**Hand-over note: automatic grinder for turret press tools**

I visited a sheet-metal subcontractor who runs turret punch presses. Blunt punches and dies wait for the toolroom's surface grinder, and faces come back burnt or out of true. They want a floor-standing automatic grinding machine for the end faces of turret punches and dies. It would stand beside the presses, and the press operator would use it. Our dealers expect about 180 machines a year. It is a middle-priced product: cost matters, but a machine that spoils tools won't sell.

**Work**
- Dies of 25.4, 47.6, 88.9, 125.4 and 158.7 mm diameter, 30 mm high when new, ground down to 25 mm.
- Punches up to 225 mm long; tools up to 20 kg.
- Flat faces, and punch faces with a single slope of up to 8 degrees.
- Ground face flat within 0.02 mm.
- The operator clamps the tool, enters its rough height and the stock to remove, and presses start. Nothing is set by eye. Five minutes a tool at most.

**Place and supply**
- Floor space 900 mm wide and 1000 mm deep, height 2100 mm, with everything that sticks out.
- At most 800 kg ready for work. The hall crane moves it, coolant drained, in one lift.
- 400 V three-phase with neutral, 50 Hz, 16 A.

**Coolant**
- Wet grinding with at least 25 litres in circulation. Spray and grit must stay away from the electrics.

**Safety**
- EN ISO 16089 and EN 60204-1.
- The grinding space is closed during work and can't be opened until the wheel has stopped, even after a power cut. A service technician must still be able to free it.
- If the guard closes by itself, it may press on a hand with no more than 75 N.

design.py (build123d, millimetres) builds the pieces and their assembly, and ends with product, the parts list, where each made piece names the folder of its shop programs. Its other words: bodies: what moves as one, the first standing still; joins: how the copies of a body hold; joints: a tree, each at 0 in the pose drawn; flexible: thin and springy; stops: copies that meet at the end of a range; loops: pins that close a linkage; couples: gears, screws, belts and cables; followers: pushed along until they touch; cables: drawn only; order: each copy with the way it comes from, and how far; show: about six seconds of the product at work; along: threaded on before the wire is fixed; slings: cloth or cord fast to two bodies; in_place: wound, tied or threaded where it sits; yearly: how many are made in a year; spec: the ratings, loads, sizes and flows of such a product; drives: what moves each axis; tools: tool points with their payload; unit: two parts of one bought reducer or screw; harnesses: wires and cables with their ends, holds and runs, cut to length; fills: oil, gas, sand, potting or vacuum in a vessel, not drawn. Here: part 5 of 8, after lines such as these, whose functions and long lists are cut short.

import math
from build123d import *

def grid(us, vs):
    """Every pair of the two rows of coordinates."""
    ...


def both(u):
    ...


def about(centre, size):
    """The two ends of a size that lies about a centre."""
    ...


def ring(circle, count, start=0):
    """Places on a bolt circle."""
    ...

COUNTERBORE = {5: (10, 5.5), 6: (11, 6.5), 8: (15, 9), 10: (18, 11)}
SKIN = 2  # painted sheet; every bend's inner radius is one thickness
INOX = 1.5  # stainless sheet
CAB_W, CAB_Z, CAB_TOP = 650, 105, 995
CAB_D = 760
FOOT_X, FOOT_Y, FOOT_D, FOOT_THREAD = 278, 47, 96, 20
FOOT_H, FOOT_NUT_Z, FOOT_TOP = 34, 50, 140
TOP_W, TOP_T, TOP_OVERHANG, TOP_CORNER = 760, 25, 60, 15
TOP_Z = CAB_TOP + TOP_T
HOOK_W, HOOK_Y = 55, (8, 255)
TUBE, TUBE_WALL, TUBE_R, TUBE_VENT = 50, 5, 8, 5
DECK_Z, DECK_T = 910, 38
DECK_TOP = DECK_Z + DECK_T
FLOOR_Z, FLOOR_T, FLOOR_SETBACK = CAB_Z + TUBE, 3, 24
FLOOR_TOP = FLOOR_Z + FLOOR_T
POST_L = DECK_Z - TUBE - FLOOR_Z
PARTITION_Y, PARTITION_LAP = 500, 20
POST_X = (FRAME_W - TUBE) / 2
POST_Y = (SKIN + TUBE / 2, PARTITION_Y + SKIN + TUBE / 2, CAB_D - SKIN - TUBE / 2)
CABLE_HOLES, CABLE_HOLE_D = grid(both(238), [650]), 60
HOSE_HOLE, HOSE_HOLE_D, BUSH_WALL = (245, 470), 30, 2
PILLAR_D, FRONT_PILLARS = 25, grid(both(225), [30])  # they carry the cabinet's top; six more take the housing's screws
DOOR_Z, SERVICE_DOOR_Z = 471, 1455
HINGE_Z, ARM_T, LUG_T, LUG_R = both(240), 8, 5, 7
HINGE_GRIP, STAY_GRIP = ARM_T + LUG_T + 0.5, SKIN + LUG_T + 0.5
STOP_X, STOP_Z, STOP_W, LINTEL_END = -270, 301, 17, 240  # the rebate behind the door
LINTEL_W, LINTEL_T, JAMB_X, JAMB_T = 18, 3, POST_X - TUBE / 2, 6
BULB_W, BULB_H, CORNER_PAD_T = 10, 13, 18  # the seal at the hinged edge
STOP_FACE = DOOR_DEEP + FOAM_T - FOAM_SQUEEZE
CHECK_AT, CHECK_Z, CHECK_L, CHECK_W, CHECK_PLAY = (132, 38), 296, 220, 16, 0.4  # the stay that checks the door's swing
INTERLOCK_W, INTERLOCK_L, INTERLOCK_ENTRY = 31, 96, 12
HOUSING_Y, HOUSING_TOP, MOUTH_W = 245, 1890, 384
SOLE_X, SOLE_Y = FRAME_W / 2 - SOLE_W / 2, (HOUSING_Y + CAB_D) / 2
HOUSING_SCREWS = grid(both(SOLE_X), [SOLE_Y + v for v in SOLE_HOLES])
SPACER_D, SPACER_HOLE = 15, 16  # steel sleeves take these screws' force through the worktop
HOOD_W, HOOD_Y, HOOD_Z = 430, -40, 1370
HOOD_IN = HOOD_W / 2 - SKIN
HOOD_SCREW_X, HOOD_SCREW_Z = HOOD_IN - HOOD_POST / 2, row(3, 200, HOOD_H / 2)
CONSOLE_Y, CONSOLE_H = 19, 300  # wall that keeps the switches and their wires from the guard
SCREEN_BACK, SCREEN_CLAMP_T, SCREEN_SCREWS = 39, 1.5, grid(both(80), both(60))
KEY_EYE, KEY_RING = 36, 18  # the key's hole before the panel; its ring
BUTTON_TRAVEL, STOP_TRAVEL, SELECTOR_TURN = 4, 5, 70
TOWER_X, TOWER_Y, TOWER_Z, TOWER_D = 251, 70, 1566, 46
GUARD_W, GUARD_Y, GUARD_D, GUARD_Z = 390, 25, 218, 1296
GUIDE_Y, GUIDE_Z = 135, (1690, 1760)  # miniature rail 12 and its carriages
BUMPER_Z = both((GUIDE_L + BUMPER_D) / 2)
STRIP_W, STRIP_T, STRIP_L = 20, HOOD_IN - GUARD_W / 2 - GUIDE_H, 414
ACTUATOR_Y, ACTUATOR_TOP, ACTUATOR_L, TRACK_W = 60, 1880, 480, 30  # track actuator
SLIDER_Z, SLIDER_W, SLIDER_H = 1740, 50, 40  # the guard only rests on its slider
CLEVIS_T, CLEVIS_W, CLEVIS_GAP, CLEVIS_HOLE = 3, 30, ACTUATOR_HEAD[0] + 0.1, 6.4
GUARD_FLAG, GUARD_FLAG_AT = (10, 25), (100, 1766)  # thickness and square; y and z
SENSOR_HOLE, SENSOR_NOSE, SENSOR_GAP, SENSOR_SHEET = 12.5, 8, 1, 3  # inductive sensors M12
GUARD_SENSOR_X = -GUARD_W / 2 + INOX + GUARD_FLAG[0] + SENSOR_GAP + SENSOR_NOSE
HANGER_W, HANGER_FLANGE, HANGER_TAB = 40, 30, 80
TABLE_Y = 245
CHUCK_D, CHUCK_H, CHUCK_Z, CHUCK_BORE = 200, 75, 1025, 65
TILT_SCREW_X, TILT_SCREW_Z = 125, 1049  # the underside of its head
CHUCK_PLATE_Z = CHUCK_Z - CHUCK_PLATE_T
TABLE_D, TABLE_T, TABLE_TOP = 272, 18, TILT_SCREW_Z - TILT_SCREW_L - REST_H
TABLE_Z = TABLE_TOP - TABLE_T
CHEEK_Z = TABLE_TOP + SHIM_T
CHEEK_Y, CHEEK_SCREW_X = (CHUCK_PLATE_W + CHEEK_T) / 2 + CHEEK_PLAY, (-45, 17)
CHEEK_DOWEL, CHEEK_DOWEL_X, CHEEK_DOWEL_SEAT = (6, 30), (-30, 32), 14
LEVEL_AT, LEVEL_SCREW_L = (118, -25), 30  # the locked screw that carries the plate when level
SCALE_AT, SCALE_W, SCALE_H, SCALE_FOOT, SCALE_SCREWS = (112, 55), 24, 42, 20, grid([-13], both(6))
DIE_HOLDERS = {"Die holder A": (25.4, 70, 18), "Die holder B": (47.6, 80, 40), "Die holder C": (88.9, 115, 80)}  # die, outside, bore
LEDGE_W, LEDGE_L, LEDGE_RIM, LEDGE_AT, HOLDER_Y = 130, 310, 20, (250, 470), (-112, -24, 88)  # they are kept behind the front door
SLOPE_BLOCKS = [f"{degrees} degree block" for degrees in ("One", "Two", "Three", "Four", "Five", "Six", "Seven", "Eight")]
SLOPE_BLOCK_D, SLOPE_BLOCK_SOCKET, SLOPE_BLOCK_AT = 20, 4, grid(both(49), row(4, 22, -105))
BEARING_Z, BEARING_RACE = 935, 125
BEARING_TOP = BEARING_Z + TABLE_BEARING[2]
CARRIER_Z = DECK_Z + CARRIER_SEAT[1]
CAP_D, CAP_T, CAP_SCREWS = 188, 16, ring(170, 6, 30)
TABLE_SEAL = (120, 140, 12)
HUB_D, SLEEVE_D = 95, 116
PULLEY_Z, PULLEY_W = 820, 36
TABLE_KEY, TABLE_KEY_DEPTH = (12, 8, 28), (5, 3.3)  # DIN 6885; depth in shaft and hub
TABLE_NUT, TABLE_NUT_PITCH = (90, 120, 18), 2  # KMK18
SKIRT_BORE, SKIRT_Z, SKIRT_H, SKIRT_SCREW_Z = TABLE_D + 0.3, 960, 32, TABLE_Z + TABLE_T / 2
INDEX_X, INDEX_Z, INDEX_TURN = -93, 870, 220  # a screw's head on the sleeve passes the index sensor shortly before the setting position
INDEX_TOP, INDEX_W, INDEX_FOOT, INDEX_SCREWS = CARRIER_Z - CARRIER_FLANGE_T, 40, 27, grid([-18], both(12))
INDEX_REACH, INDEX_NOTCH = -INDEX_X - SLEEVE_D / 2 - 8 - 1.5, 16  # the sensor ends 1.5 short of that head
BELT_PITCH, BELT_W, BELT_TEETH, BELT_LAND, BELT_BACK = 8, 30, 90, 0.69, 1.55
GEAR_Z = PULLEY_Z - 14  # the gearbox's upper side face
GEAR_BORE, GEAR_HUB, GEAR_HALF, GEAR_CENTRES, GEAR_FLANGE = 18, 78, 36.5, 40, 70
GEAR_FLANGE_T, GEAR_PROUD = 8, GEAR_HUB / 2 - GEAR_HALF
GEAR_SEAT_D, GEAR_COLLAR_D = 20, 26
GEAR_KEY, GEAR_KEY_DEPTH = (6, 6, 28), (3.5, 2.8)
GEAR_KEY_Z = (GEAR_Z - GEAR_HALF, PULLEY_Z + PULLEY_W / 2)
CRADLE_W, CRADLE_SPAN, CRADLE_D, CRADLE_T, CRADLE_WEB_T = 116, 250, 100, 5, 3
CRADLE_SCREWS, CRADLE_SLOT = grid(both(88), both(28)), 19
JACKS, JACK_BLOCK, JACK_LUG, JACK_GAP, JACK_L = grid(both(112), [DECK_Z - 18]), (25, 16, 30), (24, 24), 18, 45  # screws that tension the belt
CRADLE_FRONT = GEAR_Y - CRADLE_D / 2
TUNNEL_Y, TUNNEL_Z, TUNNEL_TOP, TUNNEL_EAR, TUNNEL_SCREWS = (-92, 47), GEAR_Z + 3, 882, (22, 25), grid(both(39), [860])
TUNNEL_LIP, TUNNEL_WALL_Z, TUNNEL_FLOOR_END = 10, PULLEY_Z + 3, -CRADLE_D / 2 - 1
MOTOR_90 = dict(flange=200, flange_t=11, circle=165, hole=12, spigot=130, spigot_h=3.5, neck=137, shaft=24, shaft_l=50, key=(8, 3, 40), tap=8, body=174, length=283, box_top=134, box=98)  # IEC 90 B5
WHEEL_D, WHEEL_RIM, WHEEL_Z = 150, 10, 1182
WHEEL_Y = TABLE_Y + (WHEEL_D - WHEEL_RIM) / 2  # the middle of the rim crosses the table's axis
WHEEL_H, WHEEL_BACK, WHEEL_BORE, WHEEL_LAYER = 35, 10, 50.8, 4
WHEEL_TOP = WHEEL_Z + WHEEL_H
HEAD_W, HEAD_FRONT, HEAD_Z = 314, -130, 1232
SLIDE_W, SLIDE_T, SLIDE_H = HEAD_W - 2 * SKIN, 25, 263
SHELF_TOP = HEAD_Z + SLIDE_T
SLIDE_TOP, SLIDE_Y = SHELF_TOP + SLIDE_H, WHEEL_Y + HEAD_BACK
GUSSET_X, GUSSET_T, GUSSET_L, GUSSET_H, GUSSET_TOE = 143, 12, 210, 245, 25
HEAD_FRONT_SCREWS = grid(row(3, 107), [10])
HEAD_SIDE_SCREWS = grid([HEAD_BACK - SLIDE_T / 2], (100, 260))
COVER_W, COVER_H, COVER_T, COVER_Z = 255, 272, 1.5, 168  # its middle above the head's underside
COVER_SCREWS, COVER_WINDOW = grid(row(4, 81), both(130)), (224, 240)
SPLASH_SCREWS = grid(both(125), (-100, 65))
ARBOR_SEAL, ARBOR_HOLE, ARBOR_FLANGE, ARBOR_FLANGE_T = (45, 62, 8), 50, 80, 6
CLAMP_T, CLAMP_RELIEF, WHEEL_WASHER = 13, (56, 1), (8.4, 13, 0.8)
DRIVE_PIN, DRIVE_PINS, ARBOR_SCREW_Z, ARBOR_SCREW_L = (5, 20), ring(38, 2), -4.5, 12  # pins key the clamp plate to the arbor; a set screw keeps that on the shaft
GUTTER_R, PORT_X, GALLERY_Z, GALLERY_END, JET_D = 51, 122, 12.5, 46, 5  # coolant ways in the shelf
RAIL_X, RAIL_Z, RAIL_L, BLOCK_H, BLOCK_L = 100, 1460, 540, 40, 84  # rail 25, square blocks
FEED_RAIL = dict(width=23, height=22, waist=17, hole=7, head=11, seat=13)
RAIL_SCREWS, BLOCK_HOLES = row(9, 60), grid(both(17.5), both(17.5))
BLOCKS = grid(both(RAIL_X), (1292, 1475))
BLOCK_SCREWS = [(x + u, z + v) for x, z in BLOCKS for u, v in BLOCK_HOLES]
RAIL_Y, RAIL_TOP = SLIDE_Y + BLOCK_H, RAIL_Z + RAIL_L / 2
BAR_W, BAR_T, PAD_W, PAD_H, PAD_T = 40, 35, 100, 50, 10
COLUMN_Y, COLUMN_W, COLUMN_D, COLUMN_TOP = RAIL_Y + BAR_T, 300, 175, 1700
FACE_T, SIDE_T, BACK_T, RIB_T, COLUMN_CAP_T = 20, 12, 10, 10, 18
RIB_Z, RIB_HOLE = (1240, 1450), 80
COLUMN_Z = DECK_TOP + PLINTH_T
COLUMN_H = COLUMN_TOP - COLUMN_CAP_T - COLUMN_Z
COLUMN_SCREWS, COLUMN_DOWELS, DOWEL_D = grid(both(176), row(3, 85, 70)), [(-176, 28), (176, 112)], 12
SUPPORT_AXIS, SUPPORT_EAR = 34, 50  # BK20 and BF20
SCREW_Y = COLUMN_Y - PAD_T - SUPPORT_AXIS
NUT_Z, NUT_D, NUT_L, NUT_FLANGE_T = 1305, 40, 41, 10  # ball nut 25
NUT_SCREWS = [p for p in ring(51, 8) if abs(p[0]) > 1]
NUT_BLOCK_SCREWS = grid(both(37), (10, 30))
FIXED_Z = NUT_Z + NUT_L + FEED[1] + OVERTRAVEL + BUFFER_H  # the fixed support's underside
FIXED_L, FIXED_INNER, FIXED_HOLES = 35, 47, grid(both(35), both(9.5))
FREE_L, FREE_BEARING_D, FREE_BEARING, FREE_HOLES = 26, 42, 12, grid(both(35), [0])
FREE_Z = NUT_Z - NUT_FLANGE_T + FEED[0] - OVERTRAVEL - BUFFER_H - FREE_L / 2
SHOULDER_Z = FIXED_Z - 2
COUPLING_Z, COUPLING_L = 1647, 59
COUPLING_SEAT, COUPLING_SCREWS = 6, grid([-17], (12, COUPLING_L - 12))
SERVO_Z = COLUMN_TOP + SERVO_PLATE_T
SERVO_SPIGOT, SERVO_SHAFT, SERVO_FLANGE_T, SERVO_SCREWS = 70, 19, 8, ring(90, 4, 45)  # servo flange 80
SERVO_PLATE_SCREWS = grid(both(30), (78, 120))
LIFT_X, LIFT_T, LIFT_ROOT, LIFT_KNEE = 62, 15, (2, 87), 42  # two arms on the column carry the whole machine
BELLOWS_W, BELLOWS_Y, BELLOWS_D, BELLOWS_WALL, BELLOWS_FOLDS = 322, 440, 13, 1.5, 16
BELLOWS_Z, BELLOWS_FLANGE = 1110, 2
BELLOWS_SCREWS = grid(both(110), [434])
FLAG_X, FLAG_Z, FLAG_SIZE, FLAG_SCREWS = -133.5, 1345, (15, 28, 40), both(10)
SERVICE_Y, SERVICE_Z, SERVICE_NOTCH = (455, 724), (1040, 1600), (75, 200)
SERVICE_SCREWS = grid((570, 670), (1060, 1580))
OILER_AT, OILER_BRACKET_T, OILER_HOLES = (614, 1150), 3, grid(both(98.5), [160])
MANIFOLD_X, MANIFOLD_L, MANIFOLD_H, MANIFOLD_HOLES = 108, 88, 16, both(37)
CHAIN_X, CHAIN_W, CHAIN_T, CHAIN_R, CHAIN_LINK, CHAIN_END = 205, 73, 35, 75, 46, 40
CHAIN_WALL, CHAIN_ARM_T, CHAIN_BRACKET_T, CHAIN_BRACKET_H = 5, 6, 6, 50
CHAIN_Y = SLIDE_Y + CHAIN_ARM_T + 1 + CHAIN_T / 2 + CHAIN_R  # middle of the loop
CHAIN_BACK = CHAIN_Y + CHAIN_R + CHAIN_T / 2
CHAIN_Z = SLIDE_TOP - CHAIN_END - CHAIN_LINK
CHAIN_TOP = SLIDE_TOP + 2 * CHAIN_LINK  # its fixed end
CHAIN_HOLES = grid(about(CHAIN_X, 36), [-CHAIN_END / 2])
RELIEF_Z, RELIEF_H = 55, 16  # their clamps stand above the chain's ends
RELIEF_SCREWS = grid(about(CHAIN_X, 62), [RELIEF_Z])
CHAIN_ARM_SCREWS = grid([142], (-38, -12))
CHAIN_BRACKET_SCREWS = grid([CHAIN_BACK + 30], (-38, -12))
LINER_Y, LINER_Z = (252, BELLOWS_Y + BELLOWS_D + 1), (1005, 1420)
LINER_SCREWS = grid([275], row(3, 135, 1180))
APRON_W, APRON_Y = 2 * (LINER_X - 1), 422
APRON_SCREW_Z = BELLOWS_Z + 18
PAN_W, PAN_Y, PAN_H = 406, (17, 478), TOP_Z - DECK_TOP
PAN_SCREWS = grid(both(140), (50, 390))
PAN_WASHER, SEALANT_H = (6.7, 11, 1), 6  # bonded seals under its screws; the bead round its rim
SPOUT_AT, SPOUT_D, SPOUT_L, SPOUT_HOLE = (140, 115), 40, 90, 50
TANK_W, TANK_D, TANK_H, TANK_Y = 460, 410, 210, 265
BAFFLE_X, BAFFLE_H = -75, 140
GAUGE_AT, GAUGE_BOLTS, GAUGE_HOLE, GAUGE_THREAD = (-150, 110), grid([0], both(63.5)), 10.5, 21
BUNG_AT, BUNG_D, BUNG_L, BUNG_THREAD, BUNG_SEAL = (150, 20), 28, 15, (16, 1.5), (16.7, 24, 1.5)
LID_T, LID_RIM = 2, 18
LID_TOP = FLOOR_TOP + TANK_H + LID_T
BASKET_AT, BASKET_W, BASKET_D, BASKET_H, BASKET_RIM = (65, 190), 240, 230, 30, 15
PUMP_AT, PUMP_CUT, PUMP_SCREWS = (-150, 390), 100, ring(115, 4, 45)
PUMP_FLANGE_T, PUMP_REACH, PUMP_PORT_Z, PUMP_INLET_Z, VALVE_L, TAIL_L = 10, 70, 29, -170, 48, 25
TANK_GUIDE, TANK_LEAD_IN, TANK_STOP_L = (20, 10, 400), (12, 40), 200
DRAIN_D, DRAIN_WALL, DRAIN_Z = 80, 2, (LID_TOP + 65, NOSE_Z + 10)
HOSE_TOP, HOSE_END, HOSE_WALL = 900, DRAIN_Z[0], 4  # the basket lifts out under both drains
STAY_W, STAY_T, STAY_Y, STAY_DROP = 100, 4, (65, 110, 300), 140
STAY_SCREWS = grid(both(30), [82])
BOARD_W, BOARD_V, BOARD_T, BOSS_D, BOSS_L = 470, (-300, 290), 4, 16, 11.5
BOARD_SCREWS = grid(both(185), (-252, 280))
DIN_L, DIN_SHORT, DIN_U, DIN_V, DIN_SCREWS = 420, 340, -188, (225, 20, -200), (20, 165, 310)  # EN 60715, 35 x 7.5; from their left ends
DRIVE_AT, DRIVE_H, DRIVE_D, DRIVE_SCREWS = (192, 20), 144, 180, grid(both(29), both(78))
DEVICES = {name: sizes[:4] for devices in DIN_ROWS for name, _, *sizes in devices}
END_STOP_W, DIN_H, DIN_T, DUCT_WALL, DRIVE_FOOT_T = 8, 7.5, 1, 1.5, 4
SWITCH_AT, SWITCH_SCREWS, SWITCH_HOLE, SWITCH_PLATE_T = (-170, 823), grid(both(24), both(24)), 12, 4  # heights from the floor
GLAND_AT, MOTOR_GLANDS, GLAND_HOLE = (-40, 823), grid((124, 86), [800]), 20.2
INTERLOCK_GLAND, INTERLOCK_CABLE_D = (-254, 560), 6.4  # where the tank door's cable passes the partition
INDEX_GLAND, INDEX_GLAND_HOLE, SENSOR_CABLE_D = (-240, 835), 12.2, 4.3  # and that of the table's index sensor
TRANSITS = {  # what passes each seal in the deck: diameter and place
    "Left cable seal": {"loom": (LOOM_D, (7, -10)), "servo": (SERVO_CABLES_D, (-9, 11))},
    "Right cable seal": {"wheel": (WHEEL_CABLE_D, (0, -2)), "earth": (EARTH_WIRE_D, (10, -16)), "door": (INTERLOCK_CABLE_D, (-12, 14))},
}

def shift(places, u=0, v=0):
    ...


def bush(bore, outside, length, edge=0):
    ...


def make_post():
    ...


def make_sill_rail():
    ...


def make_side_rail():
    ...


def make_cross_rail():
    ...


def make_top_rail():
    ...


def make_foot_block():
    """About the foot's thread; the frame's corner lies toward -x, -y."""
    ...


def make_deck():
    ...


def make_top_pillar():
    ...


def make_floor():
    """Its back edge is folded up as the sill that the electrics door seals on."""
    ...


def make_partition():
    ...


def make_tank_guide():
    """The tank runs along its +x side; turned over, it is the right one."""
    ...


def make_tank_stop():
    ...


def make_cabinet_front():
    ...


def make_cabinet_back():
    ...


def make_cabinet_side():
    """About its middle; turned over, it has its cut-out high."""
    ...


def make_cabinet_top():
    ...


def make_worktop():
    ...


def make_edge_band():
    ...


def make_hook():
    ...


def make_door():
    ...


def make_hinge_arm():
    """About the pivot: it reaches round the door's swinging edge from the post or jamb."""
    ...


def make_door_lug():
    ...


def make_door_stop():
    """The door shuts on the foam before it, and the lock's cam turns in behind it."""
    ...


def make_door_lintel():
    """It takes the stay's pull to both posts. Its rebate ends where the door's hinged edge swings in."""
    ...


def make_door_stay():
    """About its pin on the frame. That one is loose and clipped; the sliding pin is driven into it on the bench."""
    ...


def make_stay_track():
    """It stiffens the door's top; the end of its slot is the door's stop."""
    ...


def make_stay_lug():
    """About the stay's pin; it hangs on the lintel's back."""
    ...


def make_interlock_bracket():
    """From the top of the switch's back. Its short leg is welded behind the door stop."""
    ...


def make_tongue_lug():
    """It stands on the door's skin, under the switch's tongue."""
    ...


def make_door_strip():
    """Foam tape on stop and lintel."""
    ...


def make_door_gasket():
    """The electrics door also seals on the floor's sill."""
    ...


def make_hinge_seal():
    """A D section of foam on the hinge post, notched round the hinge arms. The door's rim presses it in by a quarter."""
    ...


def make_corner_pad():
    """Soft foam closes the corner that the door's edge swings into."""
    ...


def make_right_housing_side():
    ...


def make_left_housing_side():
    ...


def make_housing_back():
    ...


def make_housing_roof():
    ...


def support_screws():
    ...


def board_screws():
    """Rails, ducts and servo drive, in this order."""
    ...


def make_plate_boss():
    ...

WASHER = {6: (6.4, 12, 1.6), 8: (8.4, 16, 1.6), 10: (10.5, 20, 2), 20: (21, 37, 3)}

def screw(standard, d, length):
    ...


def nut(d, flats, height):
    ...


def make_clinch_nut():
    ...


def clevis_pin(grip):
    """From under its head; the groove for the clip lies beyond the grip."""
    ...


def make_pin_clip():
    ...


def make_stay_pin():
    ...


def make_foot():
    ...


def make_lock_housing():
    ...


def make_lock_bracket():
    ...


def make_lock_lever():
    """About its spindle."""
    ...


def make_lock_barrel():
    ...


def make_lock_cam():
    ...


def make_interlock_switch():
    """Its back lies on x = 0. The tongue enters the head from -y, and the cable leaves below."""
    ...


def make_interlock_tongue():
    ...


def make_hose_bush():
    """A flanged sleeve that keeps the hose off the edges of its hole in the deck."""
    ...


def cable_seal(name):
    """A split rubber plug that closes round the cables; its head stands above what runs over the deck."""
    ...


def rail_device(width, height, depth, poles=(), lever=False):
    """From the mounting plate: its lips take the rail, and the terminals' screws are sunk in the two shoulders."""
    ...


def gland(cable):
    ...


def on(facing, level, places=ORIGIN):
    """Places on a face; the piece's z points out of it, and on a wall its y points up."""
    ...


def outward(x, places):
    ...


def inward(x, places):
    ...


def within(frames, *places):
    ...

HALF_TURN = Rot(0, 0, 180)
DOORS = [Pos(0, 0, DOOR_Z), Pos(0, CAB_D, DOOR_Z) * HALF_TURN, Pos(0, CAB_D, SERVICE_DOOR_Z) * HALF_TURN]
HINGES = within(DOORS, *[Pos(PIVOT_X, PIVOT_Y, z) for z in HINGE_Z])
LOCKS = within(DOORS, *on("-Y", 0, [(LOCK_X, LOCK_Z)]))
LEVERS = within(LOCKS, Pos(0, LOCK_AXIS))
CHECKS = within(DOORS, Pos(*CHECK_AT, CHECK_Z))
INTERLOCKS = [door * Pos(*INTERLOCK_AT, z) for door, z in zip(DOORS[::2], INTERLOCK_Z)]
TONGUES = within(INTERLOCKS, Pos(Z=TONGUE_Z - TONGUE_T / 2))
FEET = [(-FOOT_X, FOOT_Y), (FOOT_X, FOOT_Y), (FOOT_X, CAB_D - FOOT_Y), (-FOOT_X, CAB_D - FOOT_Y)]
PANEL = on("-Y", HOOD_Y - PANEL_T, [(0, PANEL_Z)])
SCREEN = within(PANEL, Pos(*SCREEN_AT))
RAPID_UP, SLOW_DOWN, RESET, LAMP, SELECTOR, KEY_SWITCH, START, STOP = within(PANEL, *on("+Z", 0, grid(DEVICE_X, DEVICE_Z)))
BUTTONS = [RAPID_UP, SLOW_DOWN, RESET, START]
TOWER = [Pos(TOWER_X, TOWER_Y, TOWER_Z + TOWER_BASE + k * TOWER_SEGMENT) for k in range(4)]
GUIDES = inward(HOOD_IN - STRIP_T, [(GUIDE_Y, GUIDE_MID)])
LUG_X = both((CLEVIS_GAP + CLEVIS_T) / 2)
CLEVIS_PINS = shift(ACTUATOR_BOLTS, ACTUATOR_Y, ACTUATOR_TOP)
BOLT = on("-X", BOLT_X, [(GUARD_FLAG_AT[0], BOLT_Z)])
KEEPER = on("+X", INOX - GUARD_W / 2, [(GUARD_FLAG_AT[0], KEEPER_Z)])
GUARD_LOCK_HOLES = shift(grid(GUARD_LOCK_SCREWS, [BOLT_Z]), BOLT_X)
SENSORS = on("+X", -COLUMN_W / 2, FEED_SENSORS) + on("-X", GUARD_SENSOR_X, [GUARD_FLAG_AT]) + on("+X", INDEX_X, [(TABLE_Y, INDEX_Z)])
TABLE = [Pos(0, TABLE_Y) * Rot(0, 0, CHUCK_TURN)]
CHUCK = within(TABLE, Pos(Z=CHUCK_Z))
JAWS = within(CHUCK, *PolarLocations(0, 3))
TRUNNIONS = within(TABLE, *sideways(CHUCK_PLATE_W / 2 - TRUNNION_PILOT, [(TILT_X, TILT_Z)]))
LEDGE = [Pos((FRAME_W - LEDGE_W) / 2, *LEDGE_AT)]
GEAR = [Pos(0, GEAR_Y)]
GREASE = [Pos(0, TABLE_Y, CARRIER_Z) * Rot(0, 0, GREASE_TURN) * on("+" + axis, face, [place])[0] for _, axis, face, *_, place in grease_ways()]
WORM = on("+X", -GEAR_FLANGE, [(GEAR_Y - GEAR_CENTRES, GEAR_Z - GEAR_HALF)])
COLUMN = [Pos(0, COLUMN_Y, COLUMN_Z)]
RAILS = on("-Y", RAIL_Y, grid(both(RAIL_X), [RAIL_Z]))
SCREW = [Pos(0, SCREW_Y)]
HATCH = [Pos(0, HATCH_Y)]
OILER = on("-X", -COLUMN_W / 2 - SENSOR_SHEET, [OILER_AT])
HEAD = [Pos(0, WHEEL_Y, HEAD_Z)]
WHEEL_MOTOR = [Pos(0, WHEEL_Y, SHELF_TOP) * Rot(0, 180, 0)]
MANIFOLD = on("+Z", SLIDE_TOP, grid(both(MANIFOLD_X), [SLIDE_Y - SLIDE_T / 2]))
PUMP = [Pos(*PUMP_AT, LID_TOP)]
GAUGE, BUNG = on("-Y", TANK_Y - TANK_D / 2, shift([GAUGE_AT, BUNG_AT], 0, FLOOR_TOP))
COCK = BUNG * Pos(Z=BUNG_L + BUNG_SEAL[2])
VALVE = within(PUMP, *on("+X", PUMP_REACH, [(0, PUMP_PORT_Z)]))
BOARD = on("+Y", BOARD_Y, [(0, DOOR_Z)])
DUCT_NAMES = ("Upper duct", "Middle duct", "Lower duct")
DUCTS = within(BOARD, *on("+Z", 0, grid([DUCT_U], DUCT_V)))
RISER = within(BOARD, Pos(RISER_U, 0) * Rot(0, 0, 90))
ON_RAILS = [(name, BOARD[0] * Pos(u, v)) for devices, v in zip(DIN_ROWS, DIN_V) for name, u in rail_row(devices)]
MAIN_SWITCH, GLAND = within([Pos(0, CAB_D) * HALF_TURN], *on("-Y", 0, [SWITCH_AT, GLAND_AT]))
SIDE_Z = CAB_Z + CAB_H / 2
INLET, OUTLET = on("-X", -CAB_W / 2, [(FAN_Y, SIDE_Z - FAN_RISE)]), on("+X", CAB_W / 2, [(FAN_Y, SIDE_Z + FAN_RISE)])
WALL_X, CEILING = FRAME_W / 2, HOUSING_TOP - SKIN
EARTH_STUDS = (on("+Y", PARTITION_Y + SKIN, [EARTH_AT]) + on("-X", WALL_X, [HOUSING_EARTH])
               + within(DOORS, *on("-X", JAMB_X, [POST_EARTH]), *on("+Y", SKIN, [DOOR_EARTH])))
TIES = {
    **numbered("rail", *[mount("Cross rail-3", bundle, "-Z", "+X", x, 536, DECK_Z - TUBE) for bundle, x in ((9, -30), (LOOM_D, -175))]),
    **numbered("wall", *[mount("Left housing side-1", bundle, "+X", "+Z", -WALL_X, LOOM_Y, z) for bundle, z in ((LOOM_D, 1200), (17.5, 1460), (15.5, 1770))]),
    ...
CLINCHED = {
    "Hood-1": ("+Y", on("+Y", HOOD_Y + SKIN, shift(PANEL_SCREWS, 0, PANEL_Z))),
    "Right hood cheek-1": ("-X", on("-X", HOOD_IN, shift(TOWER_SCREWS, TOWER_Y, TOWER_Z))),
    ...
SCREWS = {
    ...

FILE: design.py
    "Tunnel screw": ("ISO7380", 5, 8, within(GEAR, *outward(CRADLE_W / 2 + INOX, TUNNEL_SCREWS))),
    "Cradle screw": ("ISO4017", 8, 25, within(GEAR, *on("-Z", DECK_Z - CRADLE_T - WASHER[8][2], CRADLE_SCREWS))),
    "Column screw": ("ISO4762", 16, 55, on("+Z", COLUMN_Z, shift(COLUMN_SCREWS, 0, COLUMN_Y))),
    "Feed rail screw": ("ISO4762", 6, 25, within(RAILS, *on("+Z", FEED_RAIL["seat"], grid([0], RAIL_SCREWS)))),
    "Support screw": ("ISO4762", 8, 80, on("-Y", COLUMN_Y - PAD_T - SUPPORT_EAR, support_screws())),
    "Ball nut screw": ("ISO4762", 6, 20, within(SCREW, *on("-Z", NUT_Z - NUT_FLANGE_T, NUT_SCREWS))),
    "Coupling screw": ("ISO4762", 5, 20, on("+X", COUPLING_SEAT, shift(COUPLING_SCREWS, SCREW_Y, COUPLING_Z))),
    "Servo plate screw": ("ISO4762", 8, 25, within(SCREW, *on("+Z", SERVO_Z - COUNTERBORE[8][1], SERVO_PLATE_SCREWS))),
    "Servo screw": ("ISO4762", 6, 20, within(SCREW, *on("+Z", SERVO_Z + SERVO_FLANGE_T, SERVO_SCREWS))),
    "Service plate screw": ("ISO4762", 6, 12, on("-X", -COLUMN_W / 2 - SENSOR_SHEET, SERVICE_SCREWS)),
    "Lubricator screw": ("ISO4762", 6, 16, within(OILER, *on("+Z", OILER_BRACKET_T, OILER_HOLES))),
    "Chain bracket screw": ("ISO4762", 6, 16, on("+X", COLUMN_W / 2 + CHAIN_BRACKET_T, shift(CHAIN_BRACKET_SCREWS, 0, CHAIN_TOP))),
    "Chain screw": ("ISO7380", 6, 12, on("-Y", CHAIN_BACK - CHAIN_WALL, shift(CHAIN_HOLES, 0, CHAIN_TOP))),
    "Relief screw": ("ISO4762", 4, 40, on("-Y", CHAIN_BACK - CHAIN_T, shift(RELIEF_SCREWS, 0, CHAIN_TOP)) + on("+Y", SLIDE_Y + CHAIN_ARM_T + CHAIN_T, shift(RELIEF_SCREWS, 0, SLIDE_TOP))),
    "Chain arm screw": ("ISO4762", 6, 16, on("+Y", SLIDE_Y + CHAIN_ARM_T, shift(CHAIN_ARM_SCREWS, 0, SLIDE_TOP))),
    "Carriage screw": ("ISO4762", 6, 25, on("-Y", SLIDE_Y - SLIDE_T + COUNTERBORE[6][1], BLOCK_SCREWS)),
    "Nut housing screw": ("ISO4762", 8, 30, on("-Y", SLIDE_Y - SLIDE_T + COUNTERBORE[8][1], shift(NUT_BLOCK_SCREWS, 0, NUT_Z))),
    "Flag screw": ("ISO4762", 5, 30, on("+Y", SLIDE_Y + FLAG_SIZE[1] - COUNTERBORE[5][1], shift(grid([FLAG_X], FLAG_SCREWS), 0, FLAG_Z))),
    "Manifold screw": ("ISO4762", 5, 25, within(MANIFOLD, *on("+Z", MANIFOLD_H, grid(MANIFOLD_HOLES, [0])))),
    "Wheel motor screw": ("ISO4017", 10, 30, within(HEAD, *on("+Z", SLIDE_T + MOTOR_90["flange_t"] + WASHER[10][2], ring(MOTOR_90["circle"], 4, 45)))),
    "Wheel screw": ("ISO4017", 8, 30, on("-Z", WHEEL_TOP - WHEEL_BACK - CLAMP_T - WHEEL_WASHER[2], [(0, WHEEL_Y)])),
    "Arbor screw": ("ISO4026", 5, ARBOR_SCREW_L, on("-Y", WHEEL_Y - MOTOR_90["shaft"] / 2 - ARBOR_SCREW_L, [(0, WHEEL_TOP + ARBOR_SCREW_Z)])),
    "Gallery plug": ("ISO4026", 10, 10, within(HEAD, *on("+X", SLIDE_W / 2, [(0, GALLERY_Z)]))),
    "Splash skirt screw": ("ISO7380", 5, 10, within(HEAD, *on("-Z", -INOX, SPLASH_SCREWS))),
    "Head front screw": ("ISO4762", 5, 10, within(HEAD, *on("-Y", HEAD_FRONT, HEAD_FRONT_SCREWS))),
    "Head side screw": ("ISO7380", 5, 10, within(HEAD, *outward(HEAD_W / 2, HEAD_SIDE_SCREWS))),
    "Head cover screw": ("ISO4762", 4, 6, within(HEAD, *on("-Y", HEAD_FRONT - COVER_T, shift(COVER_SCREWS, 0, COVER_Z)))),
    "Apron screw": ("ISO7380", 6, 12, on("-Y", RAIL_Y - SKIN, grid(both(RAIL_X), [APRON_SCREW_Z]))),
    "Lower bellows screw": ("ISO7380", 4, 8, on("+Z", BELLOWS_Z + BELLOWS_FLANGE, BELLOWS_SCREWS)),
    "Upper bellows screw": ("ISO7380", 4, 8, on("-Z", HEAD_Z - BELLOWS_FLANGE, BELLOWS_SCREWS)),
    "Pan screw": ("ISO7380", 6, 12, on("+Z", DECK_TOP + INOX + PAN_WASHER[2], PAN_SCREWS)),
    "Liner screw": ("ISO7380", 4, 8, inward(MOUTH_W / 2 - INOX, LINER_SCREWS)),
    "Stay screw": ("ISO4762", 6, 12, on("-Z", DECK_Z - STAY_T, STAY_SCREWS)),
    "Pump screw": ("ISO4762", 6, 20, within(PUMP, *on("+Z", PUMP_FLANGE_T, PUMP_SCREWS))),
    "Mounting plate screw": ("ISO4762", 6, 12, within(BOARD, *on("+Z", 0, BOARD_SCREWS))),
    "DIN rail screw": ("ISO7045", 4, 8, within(BOARD, *on("+Z", DIN_T, board_screws()[0]))),
    "Duct screw": ("ISO7045", 4, 8, within(BOARD, *on("+Z", DUCT_WALL, board_screws()[1]))),
    "Servo drive screw": ("ISO7045", 4, 8, within(BOARD, *on("+Z", DRIVE_FOOT_T, board_screws()[2]))),
    "Main switch screw": ("ISO7045", 4, 12, within([MAIN_SWITCH], *on("+Z", SWITCH_PLATE_T, SWITCH_SCREWS))),
}

PLACES = {
    # Base
    "Foot block": [Pos(x, y, CAB_Z) * Rot(0, 0, 90 * k) for k, (x, y) in enumerate(FEET)],
    "Sill rail": on("+X", 0, grid(POST_Y[::2], [CAB_Z + TUBE / 2])),
    "Side rail": on("+Y", CAB_D / 2, grid(both(POST_X), [CAB_Z + TUBE / 2])),
    "Cross rail": on("+X", 0, [(POST_Y[1], CAB_Z + TUBE / 2)] + grid(POST_Y, [DECK_Z - TUBE / 2]) + [(TANK_Y, CAB_Z + TUBE / 2)]),
    "Post": on("+Z", FLOOR_Z + POST_L / 2, grid(both(POST_X), POST_Y)),
    "Top rail": on("+Y", CAB_D / 2, grid(both(POST_X), [DECK_Z - TUBE / 2])),
    "Deck": on("+Z", DECK_Z),
    "Top pillar": on("+Z", DECK_TOP, FRONT_PILLARS + HOUSING_SCREWS),
    "Floor": on("+Z", FLOOR_Z),
    "Partition": [Pos(0, PARTITION_Y, FLOOR_TOP)],
    "Plate boss": within(BOARD, *on("-Z", -BOARD_T, BOARD_SCREWS)),
    "Tank guide": [Pos(x, TANK_Y, FLOOR_TOP + TANK_GUIDE[1] / 2) * Rot(0, turn, 0) for x, turn in zip(both((TANK_W + TANK_GUIDE[0]) / 2 + 1), (0, 180))],
    "Tank stop": [Pos(0, TANK_Y + TANK_D / 2, FLOOR_TOP)],
    "Cabinet front": on("+Z", CAB_Z),
    "Cabinet back": [Pos(0, CAB_D, CAB_Z) * HALF_TURN],
    "Cabinet side": [Pos(x, CAB_D / 2, SIDE_Z) * Rot(0, turn, 0) for x, turn in zip(both((CAB_W - SKIN) / 2), (0, 180))],
    "Cabinet top": on("+Z", CAB_TOP - SKIN),
    "Clinch nut": [place for _, places in CLINCHED.values() for place in places],
    **{name: on("+Z", DECK_TOP, [hole]) for name, hole in zip(TRANSITS, CABLE_HOLES)},
    "Hose bush": on("+Z", DECK_TOP, [HOSE_HOLE]),
    "Foot": on("+Z", 0, FEET),
    "Foot nut": on("+Z", FOOT_NUT_Z, FEET),
    "Foot lock nut": on("-Z", CAB_Z - WASHER[FOOT_THREAD][2], FEET),
    "Foot washer": on("-Z", CAB_Z, FEET),
    "Worktop": on("+Z", CAB_TOP),
    "Worktop spacer": on("+Z", CAB_TOP, HOUSING_SCREWS),
    "Edge band": on("+Z", CAB_TOP),
    "Hook": on("+Z", CAB_TOP, grid([TOP_W / 2], HOOK_Y)),
    # Doors
    "Door": DOORS,
    "Door stop": within(DOORS, Pos(X=STOP_X)),
    "Door lintel": within(DOORS, Pos(Z=STOP_Z + LINTEL_W) * Rot(0, 90, 0)),
    "Door strip": DOORS[::2],
    "Door gasket": DOORS[1:2],
    "Hinge seal": within(DOORS[1:2], Pos(JAMB_X, STOP_FACE - BULB_W / 2)),
    "Corner pad": within(DOORS[1:2], *[Pos(Z=z) for z in both(STOP_Z + (LINTEL_W - LINTEL_T) / 2)]),
    "Stay track": within(DOORS, Pos(Z=CHECK_Z)),
    "Stay lug": CHECKS,
    "Door stay": CHECKS,
    "Stay pin": within(CHECKS, Pos(X=-CHECK_L)),
    "Stay pivot": CHECKS,
    "Stay clip": within(CHECKS, *on("-Z", -STAY_GRIP)),
    "Hinge arm": HINGES,
    "Door lug": HINGES,
    "Hinge pin": within(HINGES, Pos(Z=LUG_T)),
    "Hinge clip": within(HINGES, *on("-Z", LUG_T - HINGE_GRIP)),
    "Lock housing": LOCKS,
    "Lock bracket": LOCKS,
    "Lock lever": LEVERS,
    "Lock barrel": LEVERS,
    "Lock cam": LEVERS,
    "Interlock bracket": INTERLOCKS,
    "Interlock switch": INTERLOCKS,
    "Interlock gland": within(INTERLOCKS, *on("-Z", -INTERLOCK_L, [(INTERLOCK_W / 2, 0)])) + on("-Y", PARTITION_Y, [INTERLOCK_GLAND]),
    "Tongue lug": TONGUES,
    "Interlock tongue": TONGUES,
    # Housing, hood and controls
    "Left housing side": [Pos(0, HOUSING_Y, TOP_Z)],
    "Right housing side": [Pos(0, HOUSING_Y, TOP_Z)],
    "Housing back": [Pos(0, CAB_D, TOP_Z) * HALF_TURN],
    "Housing roof": [Pos(0, HOUSING_Y, HOUSING_TOP - SKIN)],
    "Roof hatch": within(HATCH, Pos(Z=HOUSING_TOP)),
    "Door jamb": within(DOORS[2:], *on("+Z", CEILING - SERVICE_DOOR_Z, grid(both(JAMB_X + JAMB_T / 2), [SKIN]))),
    "Housing sole": on("+Z", TOP_Z, grid(both(SOLE_X), [SOLE_Y])),
    "Hood": [Pos(0, HOOD_Y, HOOD_Z)],
    "Left hood cheek": [Pos(-(HOOD_W - SKIN) / 2, HOOD_Y, HOOD_Z)],
    "Right hood cheek": [Pos((HOOD_W - SKIN) / 2, HOOD_Y, HOOD_Z)],
    "Hood post": on("+Z", HOOD_Z, grid(both(HOOD_SCREW_X), [HOUSING_Y])),
    "Console wall": [Pos(0, CONSOLE_Y, HOOD_Z + SKIN)],
    "Control panel": PANEL,
    "Touch panel": SCREEN,
    "Screen": SCREEN,
    "Screen clamp": within(SCREEN, *[Pos(u, v) * Rot(0, 0, 0 if v > 0 else 180) for u, v in SCREEN_SCREWS]),
    "Button bezel": BUTTONS,
    "Button contacts": BUTTONS,
    "White button": [RAPID_UP, SLOW_DOWN],
    "Black button": [RESET],
    "Green button": [START],
    "Lamp bezel": [LAMP],
    "Lamp lens": [LAMP],
    "Lamp holder": [LAMP],
    "Selector bezel": [SELECTOR],
    "Selector knob": [SELECTOR * Rot(0, 0, -SELECTOR_TURN / 2)],
    "Selector contacts": [SELECTOR],
    "Key switch bezel": [KEY_SWITCH],
    "Switch key": [KEY_SWITCH * Rot(0, 0, -SELECTOR_TURN / 2)],
    "Key ring": [KEY_SWITCH * Pos(0, -KEY_RING / 2 - 0.65, KEY_EYE)],
    "Spare key": [KEY_SWITCH * Pos(0, -KEY_RING - 2.53, KEY_EYE)],
    "Key switch contacts": [KEY_SWITCH],
    "Emergency stop collar": [STOP],
    "Emergency stop head": [STOP],
    "Emergency stop contacts": [STOP],
    "Tower base": [Pos(TOWER_X, TOWER_Y, TOWER_Z)],
    "Green lens": TOWER[0:1],
    "Amber lens": TOWER[1:2],
    "Red lens": TOWER[2:3],
    "Tower cap": TOWER[3:4],
    # Lifting guard
    "Guard": [Pos(0, GUARD_Y, GUARD_Z)],
    "Guard lug": [Pos(0, GUARD_Y + INOX, SLIDER_Z)],
    "Guard flag": [Pos(INOX - GUARD_W / 2, *GUARD_FLAG_AT)],
    "Hood beam": [Pos(0, ACTUATOR_Y, CEILING)],
    "Roof lug": on("+Z", ACTUATOR_TOP, grid(LUG_X, [ACTUATOR_Y])),
    "Guide strip": GUIDES,
    "Guard rail": GUIDES,
    "Guard carriage": inward(HOOD_IN - STRIP_T, grid([GUIDE_Y], GUIDE_Z)),
    "Guard bumper": within(GUIDES, *on("+Z", 0, grid([0], BUMPER_Z))),
    "Actuator": [Pos(0, ACTUATOR_Y, ACTUATOR_TOP)],
    "Actuator slider": [Pos(0, ACTUATOR_Y, SLIDER_Z)],
    "Clevis nut": on("-X", -CLEVIS_GAP / 2 - CLEVIS_T, CLEVIS_PINS),
    "Sensor hanger": [Pos(GUARD_SENSOR_X, GUARD_FLAG_AT[0], HOUSING_TOP - SKIN)],
    "Proximity switch": [*SENSORS[:4], SENSORS[4] * Pos(Z=INDEX_REACH - SENSOR_NOSE)],
    "Guard lock": BOLT,
    "Guard bolt": BOLT,
    "Guard keeper": KEEPER,
    "Guard lock nut": on("-Y", GUARD_FLAG_AT[0] - HANGER_W / 2, GUARD_LOCK_HOLES),
    "Front switch nut": SENSORS,
    "Rear switch nut": within(SENSORS, *on("-Z", -SENSOR_SHEET)),
    # Rotary table and its drive
    "Bearing carrier": [Pos(0, TABLE_Y, CARRIER_Z)],
    "Grease nipple": GREASE[:1],
    "Table bearing outer ring": [Pos(0, TABLE_Y, BEARING_Z)],
    "Table bearing inner ring": [Pos(0, TABLE_Y, BEARING_Z)],
    "Seal cap": [Pos(0, TABLE_Y, BEARING_TOP)],
    "Table seal": [Pos(0, TABLE_Y, BEARING_TOP + CAP_T - TABLE_SEAL[2])],
    "Table spindle": within(TABLE, Pos(Z=BEARING_TOP)),
    "Spacer sleeve": within(TABLE, Pos(Z=PULLEY_Z + PULLEY_W) * Rot(0, 0, INDEX_TURN)),
    "Index bracket": [Pos(INDEX_X, TABLE_Y, INDEX_TOP)],
    "Table key": within(TABLE, Pos(HUB_D / 2 - TABLE_KEY_DEPTH[0], 0, PULLEY_Z + PULLEY_W / 2)),
    "Table pulley": within(TABLE, Pos(Z=PULLEY_Z)),
    "Table locknut": within(TABLE, Pos(Z=PULLEY_Z - TABLE_NUT[2])),
    "Table plate": within(TABLE, Pos(Z=TABLE_Z)),
    "Rest button": within(TABLE, *on("+Z", TABLE_TOP, [(TILT_SCREW_X, 0), LEVEL_AT])),
    "Level nut": within(TABLE, Pos(*LEVEL_AT, CHUCK_Z)),
    "Tilt scale": within(TABLE, Pos(*SCALE_AT, TABLE_TOP)),
    "Holder ledge": LEDGE,
    **{name: within(LEDGE, Pos(0, y, SKIN)) for name, y in zip(DIE_HOLDERS, HOLDER_Y)},
    **{name: within(LEDGE, Pos(x, y, SKIN)) for name, (x, y) in zip(SLOPE_BLOCKS, SLOPE_BLOCK_AT)},
    "Tilt cheek": within(TABLE, *on("+Z", CHEEK_Z, grid([0], both(CHEEK_Y)))),
    "Cheek shim": within(TABLE, *on("+Z", TABLE_TOP, grid([0], both(CHEEK_Y)))),
    "Cheek dowel": within(TABLE, *on("+Z", TABLE_TOP - CHEEK_DOWEL_SEAT, grid(CHEEK_DOWEL_X, both(CHEEK_Y)))),
    "Trunnion": TRUNNIONS,
    "Tilt clamp washer": within(SCREWS["Tilt clamp screw"][3], Pos(Z=-WASHER[8][2])),
    "Chuck plate": within(TABLE, Pos(Z=CHUCK_PLATE_Z)),
    "Table skirt": within(TABLE, Pos(Z=SKIRT_Z)),
    "Chuck": CHUCK,
    "Jaw": JAWS,
    "Chuck pinion": within(JAWS, Rot(0, 0, 60)),
    "Gear cradle": within(GEAR, Pos(Z=GEAR_Z)),
    "Cradle web": within(GEAR, Pos(0, CRADLE_D / 2, GEAR_Z)),
    "Gearbox": within(GEAR, Pos(Z=GEAR_Z)),
    "Worm wheel": within(GEAR, Pos(Z=GEAR_Z)),
    "Worm": WORM,
    "Table motor": within(WORM, Rot(0, 0, -90)),
    "Table motor shaft": WORM,
    "Gear shaft": within(GEAR, Pos(Z=GEAR_Z)),
    "Gear key": within(GEAR, *[Pos(d / 2 - GEAR_KEY_DEPTH[0], 0, z) for d, z in zip((GEAR_BORE, GEAR_SEAT_D), GEAR_KEY_Z)]),
    "Gear pulley": within(GEAR, Pos(Z=PULLEY_Z)),
    "Lower gear clip": within(GEAR, *on("-Z", GEAR_Z + GEAR_PROUD - GEAR_HUB)),
    "Upper gear clip": within(GEAR, Pos(Z=PULLEY_Z + PULLEY_W)),
    "Jack block": [Pos(x, CRADLE_FRONT - JACK_GAP, DECK_Z) for x, _ in JACKS],
    "Jack lug": [Pos(x, CRADLE_FRONT, DECK_Z - CRADLE_T) for x, _ in JACKS],
    "Jack nut": on("-Y", CRADLE_FRONT - JACK_GAP - JACK_BLOCK[1], JACKS),
    "Belt guard": [Pos(0, TABLE_Y, DRAIN_Z[1])],
    "Belt tunnel": within(GEAR, Pos(Z=TUNNEL_Z)),
    "Tunnel wall": within(GEAR, Pos(-CRADLE_W / 2, 0, TUNNEL_WALL_Z)),
    "Cradle washer": within(SCREWS["Cradle screw"][3], Pos(Z=-WASHER[8][2])),
    "Belt": [Pos(0, TABLE_Y, PULLEY_Z + (PULLEY_W - BELT_W) / 2)],
    # Column and feed
    "Column foot": [Pos(0, COLUMN_Y, DECK_TOP)],
    "Column face": COLUMN,
    "Left column side": within(COLUMN, Pos(X=(SIDE_T - COLUMN_W) / 2)),
    "Right column side": within(COLUMN, Pos(X=(COLUMN_W - SIDE_T) / 2)),
    "Column rib": [Pos(0, COLUMN_Y, z) for z in RIB_Z],
    "Column back": within(COLUMN, Pos(Y=COLUMN_D)),
    "Column cap": within(COLUMN, Pos(Z=COLUMN_H)),
    "Lifting arm": on("+Z", COLUMN_TOP, grid(both(LIFT_X), [COLUMN_Y])),
    "Rail bar": [Pos(-RAIL_X, RAIL_Y, COLUMN_Z)],
    "Datum bar": [Pos(RAIL_X, RAIL_Y, COLUMN_Z)],

    "Upper pad": [Pos(0, COLUMN_Y, FIXED_Z + FIXED_L / 2)],
    "Lower pad": [Pos(0, COLUMN_Y, FREE_Z)],
    "Column dowel": on("-Z", COLUMN_Z, shift(COLUMN_DOWELS, 0, COLUMN_Y)),
    "Feed rail": RAILS,
    "Feed carriage": on("-Y", RAIL_Y, BLOCKS),
    "Ball screw": within(SCREW, Pos(Z=SHOULDER_Z)),
    "Ball nut": within(SCREW, Pos(Z=NUT_Z)),
    "Nut housing": within(SCREW, Pos(Z=NUT_Z)),
    "Fixed support": within(SCREW, Pos(Z=FIXED_Z)),
    "Fixed bearing": within(SCREW, Pos(Z=SHOULDER_Z)),
    "Screw locknut": within(SCREW, Pos(Z=SHOULDER_Z + FIXED_INNER)),
    "Free support": within(SCREW, Pos(Z=FREE_Z)),
    "Free bearing": within(SCREW, Pos(Z=FREE_Z - FREE_BEARING / 2)),
    "Circlip": within(SCREW, *on("-Z", FREE_Z - FREE_BEARING / 2)),
    "Buffer": within(SCREW, Pos(Z=FREE_Z + FREE_L / 2), *on("-Z", FIXED_Z)),
    "Coupling": within(SCREW, Pos(Z=COUPLING_Z)),
    "Servo plate": within(SCREW, Pos(Z=COLUMN_TOP)),
    "Servo": within(SCREW, Pos(Z=SERVO_Z)),
    "Servo shaft": within(SCREW, Pos(Z=SERVO_Z)),
    "Service plate": [Pos(-COLUMN_W / 2, SERVICE_Y[0], SERVICE_Z[0])],
    "Lubricator": OILER,
    "Lubricator nut": within(OILER, *on("-Z", -SENSOR_SHEET, OILER_HOLES)),
    "Chain bracket": [Pos(COLUMN_W / 2, CHAIN_BACK, CHAIN_TOP)],
    "Drag chain": [Pos(CHAIN_X, CHAIN_Y, CHAIN_Z)],
    "Strain relief": [Pos(CHAIN_X, CHAIN_BACK - CHAIN_T / 2, CHAIN_TOP + RELIEF_Z), Pos(CHAIN_X, SLIDE_Y + CHAIN_ARM_T + CHAIN_T / 2, SLIDE_TOP + RELIEF_Z)],
    "Apron": [Pos(0, APRON_Y, BELLOWS_Z)],
    "Bellows": [Pos(0, BELLOWS_Y, BELLOWS_Z)],
    # Wheel head
    "Shelf": HEAD,
    "Slide plate": [Pos(0, SLIDE_Y, SHELF_TOP)],
    "Gusset": on("+Z", SHELF_TOP, grid(both(GUSSET_X), [SLIDE_Y - SLIDE_T])),
    "Feed flag": [Pos(FLAG_X, SLIDE_Y, FLAG_Z)],
    "Chain arm": [Pos(CHAIN_X, SLIDE_Y, SLIDE_TOP)],
    "Oil manifold": MANIFOLD[:1],
    "Oil inlet manifold": MANIFOLD[1:],
    "Wheel motor": WHEEL_MOTOR,
    "Wheel motor shaft": WHEEL_MOTOR,
    "Wheel motor washer": within(SCREWS["Wheel motor screw"][3], Pos(Z=-WASHER[10][2])),
    "Arbor seal": within(HEAD, *on("-Z", ARBOR_SEAL[2])),
    "Arbor": [Pos(0, WHEEL_Y, WHEEL_TOP)],
    "Slinger": [Pos(0, WHEEL_Y, WHEEL_TOP + ARBOR_FLANGE_T)],
    "Cup wheel": [Pos(0, WHEEL_Y, WHEEL_Z)],
    "Wheel rim": [Pos(0, WHEEL_Y, WHEEL_Z)],
    "Clamp plate": [Pos(0, WHEEL_Y, WHEEL_TOP - WHEEL_BACK)],
    "Drive pin": on("+Z", WHEEL_TOP - WHEEL_BACK - CLAMP_T, shift(DRIVE_PINS, 0, WHEEL_Y)),
    "Wheel washer": on("-Z", WHEEL_TOP - WHEEL_BACK - CLAMP_T, [(0, WHEEL_Y)]),
    "Splash skirt": HEAD,
    "Wheel shroud": within(HEAD, *on("-Z", -INOX)),
    "Hose tail": within(HEAD, Pos(PORT_X, 0, SLIDE_T)),
    "Nozzle": within(HEAD, Pos(X=PORT_X)),
    "Head box": within(HEAD, Pos(Y=HEAD_FRONT)),
    "Head cover": within(HEAD, Pos(0, HEAD_FRONT, COVER_Z)),
    # Chamber and coolant
    "Pan": [Pos(0, TABLE_Y, DECK_TOP)],
    "Pan end": on("+Z", DECK_TOP, grid([0], (PAN_Y[0] + INOX / 2, PAN_Y[1] - INOX / 2))),
    "Pan collar": [Pos(0, TABLE_Y, DECK_TOP + INOX)],
    "Pan spout": on("-Z", DECK_TOP, [SPOUT_AT]),
    "Pan washer": on("+Z", DECK_TOP + INOX, PAN_SCREWS),
    "Pan sealant": on("+Z", TOP_Z),
    "Left liner": [Pos(0, HOUSING_Y, LINER_Z[0])],
    "Right liner": [Pos(0, HOUSING_Y, LINER_Z[0])],
    "Drain pipe": [Pos(0, TABLE_Y, DRAIN_Z[0])],
    "Drain stay": [Pos(0, TABLE_Y, DECK_Z)],
    "Drain hose": on("-Z", HOSE_TOP, [SPOUT_AT]),
    "Hose clip": on("-Z", HOSE_TOP - 12, [SPOUT_AT]),
    "Tank": [Pos(0, TANK_Y, FLOOR_TOP)],
    "Tank front": [Pos(0, TANK_Y - (TANK_D - INOX) / 2, FLOOR_TOP)],
    "Tank end": [Pos(0, TANK_Y + (TANK_D - INOX) / 2, FLOOR_TOP)],
    "Level gauge": [GAUGE],
    "Gauge nut": within([GAUGE], *on("-Z", -INOX, GAUGE_BOLTS)),
    "Drain boss": [BUNG],
    "Drain seal": [BUNG * Pos(Z=BUNG_L)],
    "Drain cock": [COCK],
    "Drain cock handle": [COCK],
    "Baffle": [Pos(BAFFLE_X, TANK_Y, FLOOR_TOP + INOX)],
    "Tank grip": [Pos(0, y, FLOOR_TOP + BAFFLE_H) * Rot(0, 0, turn) for y, turn in zip(about(TANK_Y, TANK_D), (0, 180))],
    "Tank lid": [Pos(0, TANK_Y, LID_TOP)],
    "Basket": on("+Z", LID_TOP - BASKET_H + INOX, [BASKET_AT]),
    "Filter mat": on("+Z", LID_TOP - BASKET_H + 2 * INOX, [BASKET_AT]),
    "Pump": PUMP,
    "Pump nut": within(PUMP, *on("-Z", -LID_T, PUMP_SCREWS)),
    "Suction strainer": within(PUMP, Pos(Z=PUMP_INLET_Z)),
    "Valve": VALVE,
    "Valve lever": VALVE,
    # Electrical room
    "Mounting plate": BOARD,
    "DIN rail": within(BOARD, *on("+Z", 0, grid([DIN_U], DIN_V[::2]))),
    "Short DIN rail": within(BOARD, Pos(DIN_U, DIN_V[1])),
    **{name: [place] for name, place in zip(DUCT_NAMES, DUCTS)},
    "Duct cover": DUCTS,
    "Riser duct": RISER,
    "Riser cover": RISER,
    "Servo drive": within(BOARD, Pos(*DRIVE_AT)),
    "Main switch": [MAIN_SWITCH],
    "Main switch plate": [MAIN_SWITCH],
    "Main switch handle": [MAIN_SWITCH],
    "Gland": [GLAND],
    "Motor gland": on("-Y", PARTITION_Y, MOTOR_GLANDS),
    "Index gland": on("-Y", PARTITION_Y, [INDEX_GLAND]),
    "Index gland nut": on("+Y", PARTITION_Y + SKIN, [INDEX_GLAND]),
    "Gland nut": within([GLAND, *on("-Y", PARTITION_Y, [*MOTOR_GLANDS, INTERLOCK_GLAND])], *on("-Z", -SKIN)),
    "Earth stud": EARTH_STUDS,
    "Earth nut": within(EARTH_STUDS, Pos(Z=4)),
    "Tie mount": [place for _, place, _ in TIES.values()],
    "Inlet grille": INLET,
    "Fan": INLET,
    "Outlet grille": OUTLET,
    "Inlet mat": INLET,
    "Outlet mat": OUTLET,
    **{name: [place for other, place in ON_RAILS if other == name] for name, _ in ON_RAILS},
    **{name: places for name, (*_, places) in SCREWS.items()},
}


def placed(name, piece):
    return [place * piece for place in PLACES[name]]


def screws(name):
    return placed(name, screw(*SCREWS[name][:3]))


def on_rail(name):
    return placed(name, rail_device(*DEVICES[name], lever=name.endswith("breaker")))


if __name__ == "__main__":
    assembly = Compound(children=[
        *placed("Foot block", make_foot_block()),  # Foot block
        *placed("Sill rail", make_sill_rail()),  # Sill rail
        *placed("Side rail", make_side_rail()),  # Side rail
        *placed("Cross rail", make_cross_rail()),  # Cross rail
        *placed("Post", make_post()),  # Post
        *placed("Top rail", make_top_rail()),  # Top rail
        *placed("Deck", make_deck()),  # Deck
        *placed("Top pillar", make_top_pillar()),  # Top pillar
        *placed("Floor", make_floor()),  # Floor
        *placed("Partition", make_partition()),  # Partition
        *placed("Plate boss", make_plate_boss()),  # Plate boss
        *placed("Tank guide", make_tank_guide()),  # Tank guide
        *placed("Tank stop", make_tank_stop()),  # Tank stop
        *placed("Cabinet front", make_cabinet_front()),  # Cabinet front
        *placed("Cabinet back", make_cabinet_back()),  # Cabinet back
        *placed("Cabinet side", make_cabinet_side()),  # Cabinet side
        *placed("Cabinet top", make_cabinet_top()),  # Cabinet top
        *placed("Clinch nut", make_clinch_nut()),  # Clinch nut
        *placed("Left cable seal", cable_seal("Left cable seal")),  # Left cable seal
        *placed("Right cable seal", cable_seal("Right cable seal")),  # Right cable seal
        *placed("Hose bush", make_hose_bush()),  # Hose bush
        *placed("Foot", make_foot()),  # Foot
        *placed("Foot nut", nut(FOOT_THREAD, 30, 10)),  # Foot nut
        *placed("Foot lock nut", nut(FOOT_THREAD, 30, 18)),  # Foot lock nut
        *placed("Foot washer", bush(*WASHER[FOOT_THREAD])),  # Foot washer
        *placed("Worktop", make_worktop()),  # Worktop
        *placed("Worktop spacer", bush(WASHER[8][0], SPACER_D, TOP_T)),  # Worktop spacer
        *placed("Edge band", make_edge_band()),  # Edge band
        *placed("Hook", make_hook()),  # Hook
        *placed("Door", make_door()),  # Door
        *placed("Door stop", make_door_stop()),  # Door stop
        *placed("Door lintel", make_door_lintel()),  # Door lintel
        *placed("Door strip", make_door_strip()),  # Door strip
        *placed("Door gasket", make_door_gasket()),  # Door gasket
        *placed("Hinge seal", make_hinge_seal()),  # Hinge seal
        *placed("Corner pad", make_corner_pad()),  # Corner pad
        *placed("Stay track", make_stay_track()),  # Stay track
        *placed("Stay lug", make_stay_lug()),  # Stay lug
        *placed("Door stay", make_door_stay()),  # Door stay
        *placed("Stay pin", make_stay_pin()),  # Stay pin
        *placed("Stay pivot", clevis_pin(STAY_GRIP)),  # Stay pivot
        *placed("Stay clip", make_pin_clip()),  # Stay clip
        *placed("Hinge arm", make_hinge_arm()),  # Hinge arm
        *placed("Door lug", make_door_lug()),  # Door lug
        *placed("Hinge pin", clevis_pin(HINGE_GRIP)),  # Hinge pin
        *placed("Hinge clip", make_pin_clip()),  # Hinge clip
        *placed("Lock housing", make_lock_housing()),  # Lock housing
        *placed("Lock bracket", make_lock_bracket()),  # Lock bracket
        *placed("Lock lever", make_lock_lever()),  # Lock lever
        *placed("Lock barrel", make_lock_barrel()),  # Lock barrel
        *placed("Lock cam", make_lock_cam()),  # Lock cam
        *placed("Interlock bracket", make_interlock_bracket()),  # Interlock bracket
        *placed("Interlock switch", make_interlock_switch()),  # Interlock switch
        *placed("Interlock gland", gland(INTERLOCK_CABLE_D)),  # Interlock gland
        *placed("Tongue lug", make_tongue_lug()),  # Tongue lug
        *placed("Interlock tongue", make_interlock_tongue()),  # Interlock tongue
        *placed("Left housing side", make_left_housing_side()),  # Left housing side
        *placed("Right housing side", make_right_housing_side()),  # Right housing side
        *placed("Housing back", make_housing_back()),  # Housing back
        *placed("Housing roof", make_housing_roof()),  # Housing roof
